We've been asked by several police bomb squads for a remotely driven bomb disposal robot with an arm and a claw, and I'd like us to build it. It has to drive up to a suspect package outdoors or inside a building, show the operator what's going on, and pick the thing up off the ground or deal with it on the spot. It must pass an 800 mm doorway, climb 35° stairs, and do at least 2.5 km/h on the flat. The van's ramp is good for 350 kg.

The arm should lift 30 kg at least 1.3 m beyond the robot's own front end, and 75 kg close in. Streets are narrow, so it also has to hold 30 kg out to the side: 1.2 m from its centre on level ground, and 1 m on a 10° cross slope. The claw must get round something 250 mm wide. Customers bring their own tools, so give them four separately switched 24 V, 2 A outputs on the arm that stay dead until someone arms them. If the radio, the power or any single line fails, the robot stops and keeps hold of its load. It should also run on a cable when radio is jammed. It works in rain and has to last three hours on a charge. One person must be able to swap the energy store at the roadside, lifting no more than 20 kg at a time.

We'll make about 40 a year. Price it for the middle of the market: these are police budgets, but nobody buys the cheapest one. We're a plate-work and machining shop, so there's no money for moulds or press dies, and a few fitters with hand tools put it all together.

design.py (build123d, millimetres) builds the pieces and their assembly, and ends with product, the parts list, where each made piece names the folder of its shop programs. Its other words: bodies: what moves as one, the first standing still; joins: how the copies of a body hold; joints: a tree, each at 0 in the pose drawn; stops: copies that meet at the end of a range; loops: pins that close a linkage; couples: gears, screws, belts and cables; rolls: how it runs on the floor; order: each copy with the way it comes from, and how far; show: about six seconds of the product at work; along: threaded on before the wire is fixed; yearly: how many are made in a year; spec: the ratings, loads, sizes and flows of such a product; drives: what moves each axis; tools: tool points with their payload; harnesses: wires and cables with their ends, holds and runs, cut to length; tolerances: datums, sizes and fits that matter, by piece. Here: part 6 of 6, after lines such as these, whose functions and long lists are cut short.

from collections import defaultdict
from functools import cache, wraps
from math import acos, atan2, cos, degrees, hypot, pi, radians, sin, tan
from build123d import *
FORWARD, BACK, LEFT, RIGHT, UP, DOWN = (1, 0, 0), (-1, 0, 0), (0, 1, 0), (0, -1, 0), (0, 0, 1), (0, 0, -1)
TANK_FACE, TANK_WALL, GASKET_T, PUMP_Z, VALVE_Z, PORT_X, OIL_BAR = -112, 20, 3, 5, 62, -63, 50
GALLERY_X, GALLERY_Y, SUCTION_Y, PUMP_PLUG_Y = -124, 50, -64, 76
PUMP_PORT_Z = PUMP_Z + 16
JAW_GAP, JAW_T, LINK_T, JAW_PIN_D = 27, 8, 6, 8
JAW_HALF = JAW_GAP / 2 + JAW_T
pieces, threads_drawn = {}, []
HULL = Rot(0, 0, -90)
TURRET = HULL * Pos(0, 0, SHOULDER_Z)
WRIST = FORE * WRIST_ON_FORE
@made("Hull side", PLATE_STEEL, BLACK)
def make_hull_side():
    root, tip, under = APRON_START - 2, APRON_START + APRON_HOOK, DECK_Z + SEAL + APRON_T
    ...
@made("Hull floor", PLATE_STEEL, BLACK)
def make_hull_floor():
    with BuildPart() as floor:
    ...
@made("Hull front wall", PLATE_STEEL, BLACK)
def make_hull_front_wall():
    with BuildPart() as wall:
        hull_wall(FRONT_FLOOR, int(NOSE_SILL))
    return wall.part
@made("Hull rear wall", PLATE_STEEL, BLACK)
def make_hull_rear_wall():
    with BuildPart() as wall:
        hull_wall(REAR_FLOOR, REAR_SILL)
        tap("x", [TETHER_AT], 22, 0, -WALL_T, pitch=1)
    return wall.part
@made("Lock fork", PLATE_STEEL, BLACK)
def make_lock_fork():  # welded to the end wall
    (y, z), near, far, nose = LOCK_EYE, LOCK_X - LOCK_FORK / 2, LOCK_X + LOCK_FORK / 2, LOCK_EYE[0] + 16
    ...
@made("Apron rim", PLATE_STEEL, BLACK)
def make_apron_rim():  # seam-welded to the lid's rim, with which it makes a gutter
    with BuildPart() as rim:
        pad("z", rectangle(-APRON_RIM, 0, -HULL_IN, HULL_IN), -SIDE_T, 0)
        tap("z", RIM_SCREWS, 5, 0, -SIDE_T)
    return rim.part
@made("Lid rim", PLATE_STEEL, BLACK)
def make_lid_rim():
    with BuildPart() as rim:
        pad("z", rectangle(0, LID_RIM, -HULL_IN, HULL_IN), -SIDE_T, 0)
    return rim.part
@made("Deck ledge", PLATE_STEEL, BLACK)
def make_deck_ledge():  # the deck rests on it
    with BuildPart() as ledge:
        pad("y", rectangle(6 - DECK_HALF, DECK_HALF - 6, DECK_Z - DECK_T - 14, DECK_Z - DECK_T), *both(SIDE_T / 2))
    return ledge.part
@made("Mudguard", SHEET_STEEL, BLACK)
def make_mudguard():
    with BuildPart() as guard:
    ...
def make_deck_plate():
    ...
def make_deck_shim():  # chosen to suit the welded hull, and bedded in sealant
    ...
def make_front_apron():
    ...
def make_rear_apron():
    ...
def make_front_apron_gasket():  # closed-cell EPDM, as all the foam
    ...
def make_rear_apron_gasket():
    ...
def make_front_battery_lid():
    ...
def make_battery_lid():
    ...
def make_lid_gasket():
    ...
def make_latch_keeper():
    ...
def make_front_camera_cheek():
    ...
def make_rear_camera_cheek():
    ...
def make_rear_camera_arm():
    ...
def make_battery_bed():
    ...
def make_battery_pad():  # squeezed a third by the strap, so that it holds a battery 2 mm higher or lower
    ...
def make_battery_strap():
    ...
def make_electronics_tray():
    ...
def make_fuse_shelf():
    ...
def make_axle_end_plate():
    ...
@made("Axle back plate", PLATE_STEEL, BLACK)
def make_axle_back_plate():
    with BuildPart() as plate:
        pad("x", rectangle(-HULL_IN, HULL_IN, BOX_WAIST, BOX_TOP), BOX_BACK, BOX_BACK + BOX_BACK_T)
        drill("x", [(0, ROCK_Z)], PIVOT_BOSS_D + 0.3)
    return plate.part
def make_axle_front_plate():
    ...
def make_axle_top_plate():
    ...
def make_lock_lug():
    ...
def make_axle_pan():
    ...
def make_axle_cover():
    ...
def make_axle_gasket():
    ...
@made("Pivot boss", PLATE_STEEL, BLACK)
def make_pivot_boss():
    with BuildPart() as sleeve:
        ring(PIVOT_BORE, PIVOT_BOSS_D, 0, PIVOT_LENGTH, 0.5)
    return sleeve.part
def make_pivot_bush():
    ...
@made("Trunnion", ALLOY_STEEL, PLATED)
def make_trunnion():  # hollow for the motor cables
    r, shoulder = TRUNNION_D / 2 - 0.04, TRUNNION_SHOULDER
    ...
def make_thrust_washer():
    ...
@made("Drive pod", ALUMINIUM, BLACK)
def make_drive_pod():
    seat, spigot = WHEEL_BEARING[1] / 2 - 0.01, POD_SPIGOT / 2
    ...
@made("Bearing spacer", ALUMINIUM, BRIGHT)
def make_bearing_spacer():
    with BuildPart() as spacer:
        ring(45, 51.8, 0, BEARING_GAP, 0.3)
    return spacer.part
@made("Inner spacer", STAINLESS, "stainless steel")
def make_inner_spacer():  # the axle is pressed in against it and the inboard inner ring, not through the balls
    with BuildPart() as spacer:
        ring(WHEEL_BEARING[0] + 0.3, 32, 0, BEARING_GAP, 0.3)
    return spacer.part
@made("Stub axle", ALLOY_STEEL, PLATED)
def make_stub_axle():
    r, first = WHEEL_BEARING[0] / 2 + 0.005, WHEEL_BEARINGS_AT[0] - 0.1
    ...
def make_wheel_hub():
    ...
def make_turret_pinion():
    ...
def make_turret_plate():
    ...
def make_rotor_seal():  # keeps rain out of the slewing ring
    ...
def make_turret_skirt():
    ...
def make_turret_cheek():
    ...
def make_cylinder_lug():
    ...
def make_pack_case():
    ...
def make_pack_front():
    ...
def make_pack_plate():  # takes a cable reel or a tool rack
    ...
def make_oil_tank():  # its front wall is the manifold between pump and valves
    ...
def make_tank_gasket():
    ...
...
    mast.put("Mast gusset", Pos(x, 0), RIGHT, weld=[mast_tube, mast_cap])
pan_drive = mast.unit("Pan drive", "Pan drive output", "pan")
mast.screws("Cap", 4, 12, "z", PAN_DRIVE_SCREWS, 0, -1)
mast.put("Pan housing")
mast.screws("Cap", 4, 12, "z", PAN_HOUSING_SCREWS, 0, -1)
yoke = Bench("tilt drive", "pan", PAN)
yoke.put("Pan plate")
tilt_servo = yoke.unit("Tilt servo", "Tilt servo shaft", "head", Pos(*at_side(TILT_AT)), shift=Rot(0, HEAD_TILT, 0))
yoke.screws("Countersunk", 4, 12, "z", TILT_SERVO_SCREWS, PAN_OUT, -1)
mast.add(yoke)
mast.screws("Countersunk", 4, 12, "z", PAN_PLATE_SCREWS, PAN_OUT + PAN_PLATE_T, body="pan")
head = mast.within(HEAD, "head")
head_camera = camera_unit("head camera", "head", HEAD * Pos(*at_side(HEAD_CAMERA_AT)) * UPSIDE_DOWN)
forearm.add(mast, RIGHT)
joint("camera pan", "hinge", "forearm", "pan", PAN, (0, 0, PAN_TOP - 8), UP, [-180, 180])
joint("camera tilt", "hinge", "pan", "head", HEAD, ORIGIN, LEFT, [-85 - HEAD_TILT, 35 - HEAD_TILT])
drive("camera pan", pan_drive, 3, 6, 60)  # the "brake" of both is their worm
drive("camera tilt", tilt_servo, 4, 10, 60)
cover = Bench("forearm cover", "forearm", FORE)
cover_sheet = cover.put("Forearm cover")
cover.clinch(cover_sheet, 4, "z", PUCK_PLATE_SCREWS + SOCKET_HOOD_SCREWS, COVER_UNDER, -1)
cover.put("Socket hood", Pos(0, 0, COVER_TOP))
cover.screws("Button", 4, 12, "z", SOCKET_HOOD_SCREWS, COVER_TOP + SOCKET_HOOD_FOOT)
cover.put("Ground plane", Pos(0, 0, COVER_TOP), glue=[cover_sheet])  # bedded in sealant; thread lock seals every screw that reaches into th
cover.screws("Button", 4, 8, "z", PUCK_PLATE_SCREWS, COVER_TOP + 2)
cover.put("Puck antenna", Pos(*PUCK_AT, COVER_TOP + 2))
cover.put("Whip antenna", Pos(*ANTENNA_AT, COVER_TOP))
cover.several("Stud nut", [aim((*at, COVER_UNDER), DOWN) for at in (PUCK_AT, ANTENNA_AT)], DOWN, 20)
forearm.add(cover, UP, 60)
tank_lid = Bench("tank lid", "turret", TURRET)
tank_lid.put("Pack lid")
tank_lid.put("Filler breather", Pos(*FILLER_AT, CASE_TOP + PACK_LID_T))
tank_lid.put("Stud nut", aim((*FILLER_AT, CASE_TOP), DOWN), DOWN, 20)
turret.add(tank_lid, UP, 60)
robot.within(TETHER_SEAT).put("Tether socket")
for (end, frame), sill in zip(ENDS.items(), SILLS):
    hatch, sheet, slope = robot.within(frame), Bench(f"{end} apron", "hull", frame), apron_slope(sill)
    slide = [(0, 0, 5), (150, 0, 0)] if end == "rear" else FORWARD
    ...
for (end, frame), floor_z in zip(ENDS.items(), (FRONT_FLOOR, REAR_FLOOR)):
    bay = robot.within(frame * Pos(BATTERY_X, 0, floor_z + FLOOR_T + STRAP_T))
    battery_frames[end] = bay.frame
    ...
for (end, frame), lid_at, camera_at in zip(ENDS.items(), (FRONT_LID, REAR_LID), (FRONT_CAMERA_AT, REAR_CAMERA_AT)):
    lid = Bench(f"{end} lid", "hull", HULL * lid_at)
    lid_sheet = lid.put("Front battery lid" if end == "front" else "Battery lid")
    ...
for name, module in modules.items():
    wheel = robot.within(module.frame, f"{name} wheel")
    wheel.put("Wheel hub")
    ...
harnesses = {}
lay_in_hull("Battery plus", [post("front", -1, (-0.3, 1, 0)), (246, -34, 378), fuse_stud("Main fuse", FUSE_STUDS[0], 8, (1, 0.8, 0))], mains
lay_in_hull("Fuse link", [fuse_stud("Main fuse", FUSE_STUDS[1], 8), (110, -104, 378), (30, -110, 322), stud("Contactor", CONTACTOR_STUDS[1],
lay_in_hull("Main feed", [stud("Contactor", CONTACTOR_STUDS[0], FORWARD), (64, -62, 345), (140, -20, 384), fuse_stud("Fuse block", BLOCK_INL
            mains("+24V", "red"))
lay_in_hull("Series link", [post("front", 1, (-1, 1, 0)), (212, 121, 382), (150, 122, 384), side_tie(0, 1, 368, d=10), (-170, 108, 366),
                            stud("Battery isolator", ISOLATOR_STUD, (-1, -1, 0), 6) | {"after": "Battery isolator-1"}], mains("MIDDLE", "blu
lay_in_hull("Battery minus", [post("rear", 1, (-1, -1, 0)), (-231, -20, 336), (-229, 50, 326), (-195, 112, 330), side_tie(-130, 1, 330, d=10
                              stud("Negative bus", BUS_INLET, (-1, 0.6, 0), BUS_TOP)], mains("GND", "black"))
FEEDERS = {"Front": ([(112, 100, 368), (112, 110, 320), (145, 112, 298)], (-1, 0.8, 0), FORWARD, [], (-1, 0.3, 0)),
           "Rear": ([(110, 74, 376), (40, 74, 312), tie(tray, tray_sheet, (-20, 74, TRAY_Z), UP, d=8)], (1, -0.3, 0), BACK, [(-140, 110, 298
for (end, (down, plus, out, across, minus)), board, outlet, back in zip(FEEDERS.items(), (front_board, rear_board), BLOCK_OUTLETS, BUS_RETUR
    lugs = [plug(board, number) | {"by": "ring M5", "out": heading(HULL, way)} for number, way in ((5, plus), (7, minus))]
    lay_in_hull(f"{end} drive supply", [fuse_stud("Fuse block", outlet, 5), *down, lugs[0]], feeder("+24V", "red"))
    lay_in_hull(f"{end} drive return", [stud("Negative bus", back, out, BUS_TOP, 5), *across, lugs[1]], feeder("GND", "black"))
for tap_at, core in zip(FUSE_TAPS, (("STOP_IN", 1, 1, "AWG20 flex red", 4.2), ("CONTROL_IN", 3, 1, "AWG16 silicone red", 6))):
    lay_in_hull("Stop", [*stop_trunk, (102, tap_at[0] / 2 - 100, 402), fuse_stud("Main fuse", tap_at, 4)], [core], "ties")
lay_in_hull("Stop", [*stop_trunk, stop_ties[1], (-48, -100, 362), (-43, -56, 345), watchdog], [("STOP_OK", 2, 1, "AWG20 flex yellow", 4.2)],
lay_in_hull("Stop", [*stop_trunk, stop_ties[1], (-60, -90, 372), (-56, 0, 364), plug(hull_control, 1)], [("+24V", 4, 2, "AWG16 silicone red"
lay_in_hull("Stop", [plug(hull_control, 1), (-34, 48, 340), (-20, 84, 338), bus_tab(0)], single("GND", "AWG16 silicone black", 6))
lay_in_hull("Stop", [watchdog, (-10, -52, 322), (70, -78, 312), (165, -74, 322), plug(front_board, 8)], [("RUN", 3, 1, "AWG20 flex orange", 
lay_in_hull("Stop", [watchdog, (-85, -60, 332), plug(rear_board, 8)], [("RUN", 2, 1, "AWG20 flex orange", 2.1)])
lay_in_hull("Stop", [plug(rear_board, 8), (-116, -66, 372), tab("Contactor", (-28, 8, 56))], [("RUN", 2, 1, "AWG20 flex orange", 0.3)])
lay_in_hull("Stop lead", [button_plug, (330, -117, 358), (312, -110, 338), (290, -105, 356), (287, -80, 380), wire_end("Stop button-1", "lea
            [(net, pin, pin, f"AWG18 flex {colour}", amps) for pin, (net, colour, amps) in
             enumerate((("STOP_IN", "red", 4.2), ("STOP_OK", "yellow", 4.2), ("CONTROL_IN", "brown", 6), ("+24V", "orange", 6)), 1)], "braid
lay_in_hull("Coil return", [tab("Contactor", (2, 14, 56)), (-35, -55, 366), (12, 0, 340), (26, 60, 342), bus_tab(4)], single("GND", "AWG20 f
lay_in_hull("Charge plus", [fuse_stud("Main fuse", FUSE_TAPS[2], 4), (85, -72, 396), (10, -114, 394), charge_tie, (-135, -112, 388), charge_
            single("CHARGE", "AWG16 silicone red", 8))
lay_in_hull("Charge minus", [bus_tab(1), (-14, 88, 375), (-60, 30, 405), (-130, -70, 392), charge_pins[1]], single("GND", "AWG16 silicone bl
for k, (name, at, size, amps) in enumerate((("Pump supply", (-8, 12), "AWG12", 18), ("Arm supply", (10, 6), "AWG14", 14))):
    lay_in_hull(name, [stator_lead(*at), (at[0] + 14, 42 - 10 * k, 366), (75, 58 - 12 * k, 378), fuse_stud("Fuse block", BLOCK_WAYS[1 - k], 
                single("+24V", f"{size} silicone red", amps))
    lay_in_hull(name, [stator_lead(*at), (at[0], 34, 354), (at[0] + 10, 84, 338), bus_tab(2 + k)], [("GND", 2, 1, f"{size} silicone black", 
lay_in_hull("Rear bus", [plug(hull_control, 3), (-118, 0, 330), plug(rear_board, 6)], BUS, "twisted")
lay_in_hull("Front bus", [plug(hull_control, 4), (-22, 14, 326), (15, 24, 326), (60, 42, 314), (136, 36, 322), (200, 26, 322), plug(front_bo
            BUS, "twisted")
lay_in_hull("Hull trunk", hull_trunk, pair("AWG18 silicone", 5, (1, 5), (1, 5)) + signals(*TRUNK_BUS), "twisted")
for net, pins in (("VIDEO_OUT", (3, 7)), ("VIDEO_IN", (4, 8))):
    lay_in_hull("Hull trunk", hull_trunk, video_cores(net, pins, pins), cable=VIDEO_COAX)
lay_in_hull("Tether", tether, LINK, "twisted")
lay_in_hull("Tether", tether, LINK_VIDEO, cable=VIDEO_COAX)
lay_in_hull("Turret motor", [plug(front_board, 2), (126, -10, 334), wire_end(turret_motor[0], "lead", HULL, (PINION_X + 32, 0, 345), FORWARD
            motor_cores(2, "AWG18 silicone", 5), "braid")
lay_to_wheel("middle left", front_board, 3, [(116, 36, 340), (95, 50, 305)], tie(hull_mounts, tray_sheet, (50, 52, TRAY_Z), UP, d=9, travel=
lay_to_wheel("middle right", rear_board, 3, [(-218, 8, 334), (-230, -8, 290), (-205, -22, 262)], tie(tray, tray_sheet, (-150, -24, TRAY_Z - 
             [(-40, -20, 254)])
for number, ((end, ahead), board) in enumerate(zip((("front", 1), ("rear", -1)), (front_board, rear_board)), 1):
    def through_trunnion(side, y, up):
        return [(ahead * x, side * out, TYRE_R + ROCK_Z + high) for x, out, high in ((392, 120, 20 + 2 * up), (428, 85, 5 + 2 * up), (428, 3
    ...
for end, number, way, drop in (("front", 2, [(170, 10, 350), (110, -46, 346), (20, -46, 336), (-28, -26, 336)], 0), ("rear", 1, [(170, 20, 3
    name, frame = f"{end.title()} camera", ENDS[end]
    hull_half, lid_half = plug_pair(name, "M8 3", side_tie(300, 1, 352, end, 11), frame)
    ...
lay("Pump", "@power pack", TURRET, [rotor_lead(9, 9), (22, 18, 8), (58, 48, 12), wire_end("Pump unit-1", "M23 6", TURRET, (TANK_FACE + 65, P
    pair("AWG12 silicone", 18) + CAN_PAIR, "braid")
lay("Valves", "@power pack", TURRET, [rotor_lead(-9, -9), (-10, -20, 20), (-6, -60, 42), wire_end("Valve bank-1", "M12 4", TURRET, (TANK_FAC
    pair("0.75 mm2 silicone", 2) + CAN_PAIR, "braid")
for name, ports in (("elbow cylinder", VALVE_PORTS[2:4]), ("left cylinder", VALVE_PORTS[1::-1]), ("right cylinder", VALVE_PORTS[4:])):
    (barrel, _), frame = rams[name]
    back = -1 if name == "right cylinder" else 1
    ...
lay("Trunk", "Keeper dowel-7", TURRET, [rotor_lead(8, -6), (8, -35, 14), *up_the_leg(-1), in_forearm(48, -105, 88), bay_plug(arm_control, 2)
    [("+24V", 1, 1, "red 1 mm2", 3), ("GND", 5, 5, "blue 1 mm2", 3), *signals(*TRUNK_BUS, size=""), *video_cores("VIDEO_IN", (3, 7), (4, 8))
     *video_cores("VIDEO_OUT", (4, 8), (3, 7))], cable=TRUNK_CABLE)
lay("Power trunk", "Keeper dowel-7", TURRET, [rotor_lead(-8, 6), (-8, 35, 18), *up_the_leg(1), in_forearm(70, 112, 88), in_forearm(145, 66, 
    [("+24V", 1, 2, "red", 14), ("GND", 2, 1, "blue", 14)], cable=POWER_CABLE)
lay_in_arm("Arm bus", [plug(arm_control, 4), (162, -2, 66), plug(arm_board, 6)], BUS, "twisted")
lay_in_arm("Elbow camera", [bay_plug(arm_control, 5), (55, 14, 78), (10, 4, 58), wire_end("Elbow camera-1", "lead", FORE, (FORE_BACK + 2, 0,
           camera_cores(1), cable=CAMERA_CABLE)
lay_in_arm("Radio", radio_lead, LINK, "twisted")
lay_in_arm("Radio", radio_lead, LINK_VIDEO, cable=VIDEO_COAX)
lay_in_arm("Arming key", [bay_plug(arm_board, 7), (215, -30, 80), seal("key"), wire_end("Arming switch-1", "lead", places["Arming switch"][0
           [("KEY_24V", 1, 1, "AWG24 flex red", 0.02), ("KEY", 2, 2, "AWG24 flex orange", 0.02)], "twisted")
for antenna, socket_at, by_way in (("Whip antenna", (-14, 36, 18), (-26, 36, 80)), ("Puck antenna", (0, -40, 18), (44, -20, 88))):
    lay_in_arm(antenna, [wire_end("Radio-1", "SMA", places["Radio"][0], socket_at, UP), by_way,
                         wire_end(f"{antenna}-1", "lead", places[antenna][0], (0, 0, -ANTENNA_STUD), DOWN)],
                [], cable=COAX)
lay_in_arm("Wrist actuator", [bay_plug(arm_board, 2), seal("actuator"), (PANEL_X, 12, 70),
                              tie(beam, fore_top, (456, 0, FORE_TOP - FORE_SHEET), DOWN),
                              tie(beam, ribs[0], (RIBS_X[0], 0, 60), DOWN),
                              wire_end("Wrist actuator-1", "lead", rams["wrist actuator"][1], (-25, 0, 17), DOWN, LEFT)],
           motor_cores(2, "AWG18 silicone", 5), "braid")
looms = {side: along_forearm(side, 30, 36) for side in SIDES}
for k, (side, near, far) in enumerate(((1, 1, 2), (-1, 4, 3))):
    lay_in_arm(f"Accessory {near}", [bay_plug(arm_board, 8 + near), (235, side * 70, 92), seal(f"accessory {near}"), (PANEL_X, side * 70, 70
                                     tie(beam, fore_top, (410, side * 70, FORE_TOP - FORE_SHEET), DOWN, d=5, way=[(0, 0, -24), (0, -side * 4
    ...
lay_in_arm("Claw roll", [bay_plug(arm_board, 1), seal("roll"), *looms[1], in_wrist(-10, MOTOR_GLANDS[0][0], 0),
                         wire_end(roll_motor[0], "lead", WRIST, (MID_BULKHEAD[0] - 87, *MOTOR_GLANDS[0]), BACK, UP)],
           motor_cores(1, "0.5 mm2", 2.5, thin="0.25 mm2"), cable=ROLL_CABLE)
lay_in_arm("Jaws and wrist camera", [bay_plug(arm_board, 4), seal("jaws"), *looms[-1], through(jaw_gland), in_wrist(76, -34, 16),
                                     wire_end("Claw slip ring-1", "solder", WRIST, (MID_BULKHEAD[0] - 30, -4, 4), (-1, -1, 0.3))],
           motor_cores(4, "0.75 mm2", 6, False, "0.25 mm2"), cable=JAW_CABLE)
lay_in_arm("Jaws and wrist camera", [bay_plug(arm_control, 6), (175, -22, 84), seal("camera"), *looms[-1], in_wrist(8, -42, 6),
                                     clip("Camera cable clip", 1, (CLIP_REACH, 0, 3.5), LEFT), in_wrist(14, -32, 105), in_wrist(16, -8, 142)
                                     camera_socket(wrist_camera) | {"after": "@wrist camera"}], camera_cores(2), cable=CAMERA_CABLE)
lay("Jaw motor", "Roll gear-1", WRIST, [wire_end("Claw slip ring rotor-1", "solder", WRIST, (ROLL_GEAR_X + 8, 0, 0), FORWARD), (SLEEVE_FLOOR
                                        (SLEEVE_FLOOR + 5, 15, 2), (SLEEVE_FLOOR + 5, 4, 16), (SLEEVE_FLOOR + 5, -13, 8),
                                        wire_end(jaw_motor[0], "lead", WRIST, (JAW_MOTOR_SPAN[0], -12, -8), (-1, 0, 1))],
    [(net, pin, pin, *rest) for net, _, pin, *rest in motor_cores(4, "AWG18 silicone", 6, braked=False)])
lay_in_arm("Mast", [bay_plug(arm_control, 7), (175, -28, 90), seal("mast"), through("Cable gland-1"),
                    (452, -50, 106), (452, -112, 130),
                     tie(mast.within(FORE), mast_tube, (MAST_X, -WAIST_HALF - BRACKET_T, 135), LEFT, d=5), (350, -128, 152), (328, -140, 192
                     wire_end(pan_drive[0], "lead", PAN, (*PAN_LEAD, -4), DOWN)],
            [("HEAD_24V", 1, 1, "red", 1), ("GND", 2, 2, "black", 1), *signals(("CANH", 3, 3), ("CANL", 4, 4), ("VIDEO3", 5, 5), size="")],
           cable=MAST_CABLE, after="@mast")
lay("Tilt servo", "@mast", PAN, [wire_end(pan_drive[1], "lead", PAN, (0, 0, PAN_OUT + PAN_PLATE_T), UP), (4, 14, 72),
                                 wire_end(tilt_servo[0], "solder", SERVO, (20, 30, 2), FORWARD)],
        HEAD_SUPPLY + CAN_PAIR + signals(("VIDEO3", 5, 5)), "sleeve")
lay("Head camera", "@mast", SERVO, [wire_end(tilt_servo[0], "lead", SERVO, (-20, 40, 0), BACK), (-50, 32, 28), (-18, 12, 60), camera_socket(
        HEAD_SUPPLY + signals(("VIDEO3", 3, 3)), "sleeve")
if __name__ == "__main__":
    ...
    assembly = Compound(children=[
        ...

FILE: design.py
        *[at * make_axle_end_plate() for at in places["Axle end plate"]],  # Axle end plate
        *[at * make_axle_front_plate() for at in places["Axle front plate"]],  # Axle front plate

        *[at * make_axle_top_plate() for at in places["Axle top plate"]],  # Axle top plate
        *[at * make_lock_lug() for at in places["Lock lug"]],  # Lock lug
        *[at * make_axle_pan() for at in places["Axle pan"]],  # Axle pan
        *[at * make_pivot_bush() for at in places["Pivot bush"]],  # Pivot bush
        *[at * make_thrust_washer() for at in places["Thrust washer"]],  # Thrust washer
        *[at * make_lock_pin() for at in places["Lock pin"]],  # Lock pin
        *[at * make_electronics_tray() for at in places["Electronics tray"]],  # Electronics tray
        *[at * make_drive_board() for at in places["Drive board"]],  # Drive board
        *[at * make_control_board() for at in places["Control board"]],  # Control board
        *[at * make_deck_plate() for at in places["Deck plate"]],  # Deck plate
        *[at * make_turret_pinion() for at in places["Turret pinion"]],  # Turret pinion
        *[at * make_deck_shim() for at in places["Deck shim"]],  # Deck shim
        *[at * make_turret_plate() for at in places["Turret plate"]],  # Turret plate
        *[at * make_turret_skirt() for at in places["Turret skirt"]],  # Turret skirt
        *[at * make_cylinder_lug() for at in places["Cylinder lug"]],  # Cylinder lug
        *[at * make_turret_cheek() for at in places["Turret cheek"]],  # Turret cheek
        *[at * make_pack_case() for at in places["Pack case"]],  # Pack case
        *[at * make_pack_front() for at in places["Pack front"]],  # Pack front
        *[at * make_pack_plate() for at in places["Pack plate"]],  # Pack plate
        *[at * make_rotor_seal() for at in places["Rotor seal"]],  # Rotor seal
        *[at * make_oil_tank() for at in places["Oil tank"]],  # Oil tank
        *[at * make_leg_brace() for at in places["Leg brace"]],  # Leg brace
        *[at * make_leg_plate() for at in places["Leg plate"]],  # Leg plate
        *[at * make_leg_core() for at in places["Leg core"]],  # Leg core
        *[at * make_leg_catch() for at in places["Leg catch"]],  # Leg catch
        *[at * make_arm_bush() for at in places["Arm bush"]],  # Arm bush
        *[at * make_shoulder_pin() for at in places["Shoulder pin"]],  # Shoulder pin
        *[at * make_elbow_tube() for at in places["Elbow tube"]],  # Elbow tube
        *[at * make_elbow_horn() for at in places["Elbow horn"]],  # Elbow horn
        *[at * make_wide_rib() for at in places["Wide rib"]],  # Wide rib
        *[at * make_forearm_floor() for at in places["Forearm floor"]],  # Forearm floor
        *[at * make_board_shelf() for at in places["Board shelf"]],  # Board shelf
        *[at * make_forearm_left_side() for at in places["Forearm left side"]],  # Forearm left side
        *[at * make_forearm_right_side() for at in places["Forearm right side"]],  # Forearm right side
        *[at * make_forearm_corner() for at in places["Forearm corner"]],  # Forearm corner
        *[at * make_forearm_back() for at in places["Forearm back"]],  # Forearm back
        *[at * make_forearm_top() for at in places["Forearm top"]],  # Forearm top
        *[at * make_wrist_boss() for at in places["Wrist boss"]],  # Wrist boss
        *[at * make_wrist_doubler() for at in places["Wrist doubler"]],  # Wrist doubler
        *[at * make_forearm_rib() for at in places["Forearm rib"]],  # Forearm rib
        *[at * make_forearm_tie() for at in places["Forearm tie"]],  # Forearm tie
        *[at * make_socket_panel() for at in places["Socket panel"]],  # Socket panel
        *[at * make_mast_bracket() for at in places["Mast bracket"]],  # Mast bracket
        *[at * make_terminal_plate() for at in places["Terminal plate"]],  # Terminal plate
        *[at * make_accessory_rail() for at in places["Accessory rail"]],  # Accessory rail
        *[at * make_cable_seal() for at in places["Cable seal"]],  # Cable seal
        *[at * make_arm_drive_board() for at in places["Arm drive board"]],  # Arm drive board
        *[at * make_elbow_shaft() for at in places["Elbow shaft"]],  # Elbow shaft
        *[at * make_elbow_cap() for at in places["Elbow cap"]],  # Elbow cap
        *[at * make_foot_pin() for at in places["Foot pin"]],  # Foot pin
        *[at * make_horn_pin() for at in places["Horn pin"]],  # Horn pin
        *[at * make_cylinder_guard() for at in places["Cylinder guard"]],  # Cylinder guard
        *[at * make_rod_pin() for at in places["Rod pin"]],  # Rod pin
        *[at * make_claw_neck() for at in places["Claw neck"]],  # Claw neck
        *[at * make_push_rod() for at in places["Push rod"]],  # Push rod
        *[at * make_roll_sleeve() for at in places["Roll sleeve"]],  # Roll sleeve
        *[at * make_crosshead() for at in places["Crosshead"]],  # Crosshead
        *[at * make_motor_bulkhead() for at in places["Motor bulkhead"]],  # Motor bulkhead
        *[at * make_roll_pinion() for at in places["Roll pinion"]],  # Roll pinion
        *[at * make_rear_bulkhead() for at in places["Rear bulkhead"]],  # Rear bulkhead
        *[at * make_wrist_crank() for at in places["Wrist crank"]],  # Wrist crank
        *[at * make_wrist_nose() for at in places["Wrist nose"]],  # Wrist nose
        *[at * make_roll_shim() for at in places["Roll shim"]],  # Roll shim
        *[at * make_roll_gear() for at in places["Roll gear"]],  # Roll gear
        *[at * make_terminal_wedge() for at in places["Terminal wedge"]],  # Terminal wedge
        *[at * make_wrist_cheek() for at in places["Wrist cheek"]],  # Wrist cheek
        *[at * make_wrist_horn() for at in places["Wrist horn"]],  # Wrist horn
        *[at * make_jaw_plate() for at in places["Jaw plate"]],  # Jaw plate
        *[at * make_jaw_spacer() for at in places["Jaw spacer"]],  # Jaw spacer
        *[at * make_crosshead_pin() for at in places["Crosshead pin"]],  # Crosshead pin
        *[at * make_claw_link() for at in places["Claw link"]],  # Claw link
        *[at * make_link_pin() for at in places["Link pin"]],  # Link pin
        *[at * make_wrist_pin() for at in places["Wrist pin"]],  # Wrist pin
        *[at * make_actuator_spacer() for at in places["Actuator spacer"]],  # Actuator spacer
        *[at * make_actuator_shaft() for at in places["Actuator shaft"]],  # Actuator shaft
        *[at * make_actuator_cap() for at in places["Actuator cap"]],  # Actuator cap
        *[at * make_wrist_cover() for at in places["Wrist cover"]],  # Wrist cover
        *[at * make_camera_cradle() for at in places["Camera cradle"]],  # Camera cradle
        *[at * make_camera_housing() for at in places["Camera housing"]],  # Camera housing
        *[at * make_camera_gasket() for at in places["Camera gasket"]],  # Camera gasket
        *[at * make_camera_bezel() for at in places["Camera bezel"]],  # Camera bezel
        *[at * make_mast() for at in places["Mast"]],  # Mast
        *[at * make_mast_cap() for at in places["Mast cap"]],  # Mast cap
        *[at * make_mast_gusset() for at in places["Mast gusset"]],  # Mast gusset
        *[at * make_pan_housing() for at in places["Pan housing"]],  # Pan housing
        *[at * make_pan_plate() for at in places["Pan plate"]],  # Pan plate
        *[at * make_head_left_side() for at in places["Head left side"]],  # Head left side
        *[at * make_head_right_side() for at in places["Head right side"]],  # Head right side
        *[at * make_head_cover() for at in places["Head cover"]],  # Head cover
        *[at * make_camera_hood() for at in places["Camera hood"]],  # Camera hood
        *[at * make_hood_clamp() for at in places["Hood clamp"]],  # Hood clamp
        *[at * make_mast_clamp_plate() for at in places["Mast clamp plate"]],  # Mast clamp plate
        *[at * make_forearm_gasket() for at in places["Forearm gasket"]],  # Forearm gasket
        *[at * make_forearm_cover() for at in places["Forearm cover"]],  # Forearm cover
        *[at * make_ground_plane() for at in places["Ground plane"]],  # Ground plane
        *[at * make_tank_gasket() for at in places["Tank gasket"]],  # Tank gasket
        *[at * make_pack_lid() for at in places["Pack lid"]],  # Pack lid
        *[at * make_front_apron_gasket() for at in places["Front apron gasket"]],  # Front apron gasket
        *[at * make_front_apron() for at in places["Front apron"]],  # Front apron
        *[at * make_rear_apron_gasket() for at in places["Rear apron gasket"]],  # Rear apron gasket
        *[at * make_rear_apron() for at in places["Rear apron"]],  # Rear apron
        *[at * make_battery_bed() for at in places["Battery bed"]],  # Battery bed
        *[at * make_battery_strap() for at in places["Battery strap"]],  # Battery strap
        *[at * make_battery_pad() for at in places["Battery pad"]],  # Battery pad
        *[at * make_front_battery_lid() for at in places["Front battery lid"]],  # Front battery lid
        *[at * make_front_camera_cheek() for at in places["Front camera cheek"]],  # Front camera cheek
        *[at * make_latch_keeper() for at in places["Latch keeper"]],  # Latch keeper
        *[at * make_lid_gasket() for at in places["Lid gasket"]],  # Lid gasket
        *[at * make_axle_gasket() for at in places["Axle gasket"]],  # Axle gasket
        *[at * make_axle_cover() for at in places["Axle cover"]],  # Axle cover

        *[at * make_battery_lid() for at in places["Battery lid"]],  # Battery lid
        *[at * make_rear_camera_cheek() for at in places["Rear camera cheek"]],  # Rear camera cheek
        *[at * make_rear_camera_arm() for at in places["Rear camera arm"]],  # Rear camera arm
        *[at * make_wheel_hub() for at in places["Wheel hub"]],  # Wheel hub
        *[at * make_fuse_shelf() for at in places["Fuse shelf"]],  # Fuse shelf
        *[at * make_leg_shim() for at in places["Leg shim"]],  # Leg shim
        *[at * make_bay_rim() for at in places["Bay rim"]],  # Bay rim
        *[at * make_wrist_wall() for at in places["Wrist wall"]],  # Wrist wall
        *[at * make_wrist_gasket() for at in places["Wrist gasket"]],  # Wrist gasket
        *[at * make_socket_hood() for at in places["Socket hood"]],  # Socket hood
        *[at * make_clinch_nut_m5() for at in places["Clinch nut M5"]],  # Clinch nut M5
        *[at * make_wheel_bearing_outer_ring() for at in places["Wheel bearing outer ring"]],  # Wheel bearing outer ring
        *[at * make_wheel_bearing_inner_ring() for at in places["Wheel bearing inner ring"]],  # Wheel bearing inner ring
        *[at * make_bore_circlip_52() for at in places["Bore circlip 52"]],  # Bore circlip 52
        *[at * make_lip_seal() for at in places["Lip seal"]],  # Lip seal
        *[at * make_circlip_25() for at in places["Circlip 25"]],  # Circlip 25
        *[at * make_wheel_gearmotor() for at in places["Wheel gearmotor"]],  # Wheel gearmotor
        *[at * make_wheel_gearmotor_output() for at in places["Wheel gearmotor output"]],  # Wheel gearmotor output
        *[at * make_small_gland() for at in places["Small gland"]],  # Small gland
        *[at * make_locknut() for at in places["Locknut"]],  # Locknut
        *[at * make_rock_lock() for at in places["Rock lock"]],  # Rock lock
        *[at * make_rock_lock_rod() for at in places["Rock lock rod"]],  # Rock lock rod
        *[at * make_circlip_12() for at in places["Circlip 12"]],  # Circlip 12
        *[at * make_clinch_nut_m4() for at in places["Clinch nut M4"]],  # Clinch nut M4
        *[at * make_heat_pad() for at in places["Heat pad"]],  # Heat pad
        *[at * make_standoff() for at in places["Standoff"]],  # Standoff
        *[at * make_fuse_block() for at in places["Fuse block"]],  # Fuse block
        *[at * make_contactor() for at in places["Contactor"]],  # Contactor
        *[at * make_main_fuse() for at in places["Main fuse"]],  # Main fuse
        *[at * make_turret_gearmotor() for at in places["Turret gearmotor"]],  # Turret gearmotor
        *[at * make_turret_gearmotor_shaft() for at in places["Turret gearmotor shaft"]],  # Turret gearmotor shaft
        *[at * make_pinion_washer() for at in places["Pinion washer"]],  # Pinion washer
        *[at * make_turret_slip_ring() for at in places["Turret slip ring"]],  # Turret slip ring
        *[at * make_turret_slip_ring_rotor() for at in places["Turret slip ring rotor"]],  # Turret slip ring rotor
        *[at * make_slewing_outer_ring() for at in places["Slewing outer ring"]],  # Slewing outer ring
        *[at * make_slewing_inner_ring() for at in places["Slewing inner ring"]],  # Slewing inner ring
        *[at * make_gallery_plug() for at in places["Gallery plug"]],  # Gallery plug
        *[at * make_pump_unit() for at in places["Pump unit"]],  # Pump unit
        *[at * make_valve_bank() for at in places["Valve bank"]],  # Valve bank
        *[at * make_trunk_clip() for at in places["Trunk clip"]],  # Trunk clip
        *[at * make_accessory_terminal() for at in places["Accessory terminal"]],  # Accessory terminal
        *[at * make_terminal_nut() for at in places["Terminal nut"]],  # Terminal nut
        *[at * make_cable_gland() for at in places["Cable gland"]],  # Cable gland
        *[at * make_arming_switch() for at in places["Arming switch"]],  # Arming switch
        *[at * make_blanking_plug() for at in places["Blanking plug"]],  # Blanking plug
        *[at * make_trunk_gland() for at in places["Trunk gland"]],  # Trunk gland
        *[at * make_trunk_gland_nut() for at in places["Trunk gland nut"]],  # Trunk gland nut
        *[at * make_elbow_camera() for at in places["Elbow camera"]],  # Elbow camera
        *[at * make_radio() for at in places["Radio"]],  # Radio
        *[at * make_set_screw() for at in places["Set screw"]],  # Set screw
        *[at * make_cylinder_barrel() for at in places["Cylinder barrel"]],  # Cylinder barrel
        *[at * make_elbow_cylinder_rod() for at in places["Elbow cylinder rod"]],  # Elbow cylinder rod
        *[at * make_circlip_16() for at in places["Circlip 16"]],  # Circlip 16
        *[at * make_keeper_dowel() for at in places["Keeper dowel"]],  # Keeper dowel
        *[at * make_cylinder_rod() for at in places["Cylinder rod"]],  # Cylinder rod
        *[at * make_jaw_gearmotor() for at in places["Jaw gearmotor"]],  # Jaw gearmotor
        *[at * make_jaw_spindle() for at in places["Jaw spindle"]],  # Jaw spindle
        *[at * make_cross_pin() for at in places["Cross pin"]],  # Cross pin
        *[at * make_roll_gearmotor() for at in places["Roll gearmotor"]],  # Roll gearmotor
        *[at * make_roll_gearmotor_shaft() for at in places["Roll gearmotor shaft"]],  # Roll gearmotor shaft
        *[at * make_claw_slip_ring() for at in places["Claw slip ring"]],  # Claw slip ring
        *[at * make_claw_slip_ring_rotor() for at in places["Claw slip ring rotor"]],  # Claw slip ring rotor
        *[at * make_camera_cable_clip() for at in places["Camera cable clip"]],  # Camera cable clip
        *[at * make_roll_bearing_outer_ring() for at in places["Roll bearing outer ring"]],  # Roll bearing outer ring
        *[at * make_roll_bearing_inner_ring() for at in places["Roll bearing inner ring"]],  # Roll bearing inner ring
        *[at * make_gear_dowel() for at in places["Gear dowel"]],  # Gear dowel
        *[at * make_cheek_dowel() for at in places["Cheek dowel"]],  # Cheek dowel
        *[at * make_circlip_8() for at in places["Circlip 8"]],  # Circlip 8
        *[at * make_wrist_actuator() for at in places["Wrist actuator"]],  # Wrist actuator
        *[at * make_wrist_actuator_rod() for at in places["Wrist actuator rod"]],  # Wrist actuator rod
        *[at * make_camera_block() for at in places["Camera block"]],  # Camera block
        *[at * make_camera_window() for at in places["Camera window"]],  # Camera window
        *[at * make_lamp_glass() for at in places["Lamp glass"]],  # Lamp glass
        *[at * make_pan_drive() for at in places["Pan drive"]],  # Pan drive
        *[at * make_pan_drive_output() for at in places["Pan drive output"]],  # Pan drive output
        *[at * make_tilt_servo() for at in places["Tilt servo"]],  # Tilt servo
        *[at * make_tilt_servo_shaft() for at in places["Tilt servo shaft"]],  # Tilt servo shaft
        *[at * make_gasket_spacer() for at in places["Gasket spacer"]],  # Gasket spacer
        *[at * make_puck_antenna() for at in places["Puck antenna"]],  # Puck antenna
        *[at * make_whip_antenna() for at in places["Whip antenna"]],  # Whip antenna
        *[at * make_stud_nut() for at in places["Stud nut"]],  # Stud nut
        *[at * make_filler_breather() for at in places["Filler breather"]],  # Filler breather
        *[at * make_tether_socket() for at in places["Tether socket"]],  # Tether socket
        *[at * make_charge_socket() for at in places["Charge socket"]],  # Charge socket
        *[at * make_panel_nut() for at in places["Panel nut"]],  # Panel nut
        *[at * make_battery() for at in places["Battery"]],  # Battery
        *[at * make_small_gland_nut() for at in places["Small gland nut"]],  # Small gland nut
        *[at * make_stop_button() for at in places["Stop button"]],  # Stop button
        *[at * make_handle() for at in places["Handle"]],  # Handle
        *[at * make_lid_bumper() for at in places["Lid bumper"]],  # Lid bumper
        *[at * make_latch() for at in places["Latch"]],  # Latch
        *[at * make_rim() for at in places["Rim"]],  # Rim
        *[at * make_tyre() for at in places["Tyre"]],  # Tyre
        *[at * make_tie_mount() for at in places["Tie mount"]],  # Tie mount
        *[at * make_hull_vent() for at in places["Hull vent"]],  # Hull vent
        *[at * make_vent_nut() for at in places["Vent nut"]],  # Vent nut
        *[at * make_hub_dowel() for at in places["Hub dowel"]],  # Hub dowel
        *[at * make_trunnion_o_ring() for at in places["Trunnion O-ring"]],  # Trunnion O-ring
        *[at * make_negative_bus() for at in places["Negative bus"]],  # Negative bus
        *[at * make_catch_knob() for at in places["Catch knob"]],  # Catch knob
        *[at * make_lined_bush() for at in places["Lined bush"]],  # Lined bush
        *[at * make_grease_nipple() for at in places["Grease nipple"]],  # Grease nipple
        *[at * make_eye_shim() for at in places["Eye shim"]],  # Eye shim
        *[at * make_pin_shim() for at in places["Pin shim"]],  # Pin shim
        *[at * make_motor_gland() for at in places["Motor gland"]],  # Motor gland
        *[at * make_pin_lock_screw() for at in places["Pin lock screw"]],  # Pin lock screw
        *[at * make_stem_o_ring() for at in places["Stem O-ring"]],  # Stem O-ring
        *[at * make_stem_nut() for at in places["Stem nut"]],  # Stem nut
        *[at * make_camera_vent() for at in places["Camera vent"]],  # Camera vent
        *[at * make_battery_isolator() for at in places["Battery isolator"]],  # Battery isolator

        *[at * make_post_nut() for at in places["Post nut"]],  # Post nut
        *[at * make_screw("Cap", 6, 20) for at in places["Cap screw M6x20"]],  # Cap screw M6x20
        *[at * make_screw("Cap", 6, 16) for at in places["Cap screw M6x16"]],  # Cap screw M6x16
        *[at * make_screw("Cap", 8, 20) for at in places["Cap screw M8x20"]],  # Cap screw M8x20
        *[at * make_screw("Cap", 3, 8) for at in places["Cap screw M3x8"]],  # Cap screw M3x8
        *[at * make_screw("Button", 4, 8) for at in places["Button screw M4x8"]],  # Button screw M4x8
        *[at * make_screw("Button", 5, 12) for at in places["Button screw M5x12"]],  # Button screw M5x12
        *[at * make_screw("Countersunk", 6, 25) for at in places["Countersunk screw M6x25"]],  # Countersunk screw M6x25
        *[at * make_screw("Cap", 8, 30) for at in places["Cap screw M8x30"]],  # Cap screw M8x30
        *[at * make_screw("Countersunk", 8, 25) for at in places["Countersunk screw M8x25"]],  # Countersunk screw M8x25
        *[at * make_screw("Cap", 5, 70) for at in places["Cap screw M5x70"]],  # Cap screw M5x70
        *[at * make_screw("Cap", 5, 45) for at in places["Cap screw M5x45"]],  # Cap screw M5x45
        *[at * make_screw("Cap", 5, 25) for at in places["Cap screw M5x25"]],  # Cap screw M5x25
        *[at * make_screw("Button", 5, 16) for at in places["Button screw M5x16"]],  # Button screw M5x16
        *[at * make_screw("Countersunk", 4, 12) for at in places["Countersunk screw M4x12"]],  # Countersunk screw M4x12
        *[at * make_screw("Countersunk", 10, 25) for at in places["Countersunk screw M10x25"]],  # Countersunk screw M10x25
        *[at * make_screw("Cap", 4, 12) for at in places["Cap screw M4x12"]],  # Cap screw M4x12
        *[at * make_screw("Cap", 5, 20) for at in places["Cap screw M5x20"]],  # Cap screw M5x20
        *[at * make_screw("Countersunk", 4, 20) for at in places["Countersunk screw M4x20"]],  # Countersunk screw M4x20
        *[at * make_screw("Button", 6, 20) for at in places["Button screw M6x20"]],  # Button screw M6x20
        *[at * make_screw("Countersunk", 6, 16) for at in places["Countersunk screw M6x16"]],  # Countersunk screw M6x16
        *[at * make_screw("Cap", 3, 20) for at in places["Cap screw M3x20"]],  # Cap screw M3x20
        *[at * make_screw("Countersunk", 5, 16) for at in places["Countersunk screw M5x16"]],  # Countersunk screw M5x16
        *[at * make_screw("Button", 4, 20) for at in places["Button screw M4x20"]],  # Button screw M4x20
        *[at * make_screw("Button", 4, 12) for at in places["Button screw M4x12"]],  # Button screw M4x12
        *[at * make_screw("Cap", 10, 20) for at in places["Cap screw M10x20"]],  # Cap screw M10x20
        *[at * make_screw("Button", 5, 8) for at in places["Button screw M5x8"]],  # Button screw M5x8
    ])

product = {
    "name": "Six-wheeled bomb disposal robot with arm",
    "yearly": 40,
    "pieces": pieces,
    "bodies": bodies,
    "joins": joins,
    "joints": joints,
    "stops": stops,
    "loops": loops,
    "couples": couples,
    "drives": drives,
    "rolls": {"along": heading(HULL, FORWARD), "wheels": wheels},
    # 30 kg at full reach ahead and 75 kg close in; to the side the narrow track allows 30 kg at 1.4 m from the turret's axis on level ground, and
    # at 1.15 m down a slope of 10 degrees. From the cylinders' strokes and pressures, the turret's encoder and the inclinometer, the controller stops any
    # move of arm or wheels that leaves under a fifth of the righting moment.
    "tools": [{"on": "Jaw plate-1", "at": spot(WRIST, (604, 2, JAW_T / 2 - JAW_HALF)), "payload_kg": 30}],
    "harnesses": list(harnesses.values()),
    "order": robot.order(),
    "tolerances": {"together": [["Wrist cheek", "Rear bulkhead"], ["Crosshead", "Push rod"], ["Leg plate", "Leg core"]]},
    "show": [
        {"move": {"roll": 400, "jaws": 24, "camera pan": 40}, "seconds": 1.2},
        {"move": {"shoulder": 12, "elbow": -5, "wrist": 8, "camera pan": 0, "camera tilt": 10}, "seconds": 1.2},
        {"move": {"jaws": 3}, "seconds": 0.6},
        {"move": {"shoulder": -25, "elbow": 5, "wrist": -40, "camera tilt": -20}, "seconds": 1.4},
        {"move": {"turret": 60, "claw roll": 180, "elbow": -15}, "seconds": 1.4},
        {"move": {"roll": 0, "turret": 0, "shoulder": 0, "elbow": 0, "wrist": 0, "claw roll": 0, "jaws": 0, "camera tilt": 0}, "seconds": 1.6},
    ],
    # grams; watts: the mean over a mission, estimated
    "spec": {"grams": 275000, "volts": 24, "watts": 350, "run_hours": 3, "use": "vehicle, outdoor",
             "flows": [{"of": "oil", "bar": OIL_BAR, "in": spot(TURRET, (TANK_FACE - 2, -GALLERY_Y, PUMP_PORT_Z)),
                        "out": spot(TURRET, (TANK_FACE - 2, -GALLERY_Y, VALVE_Z)), "bore": 4}]},
}
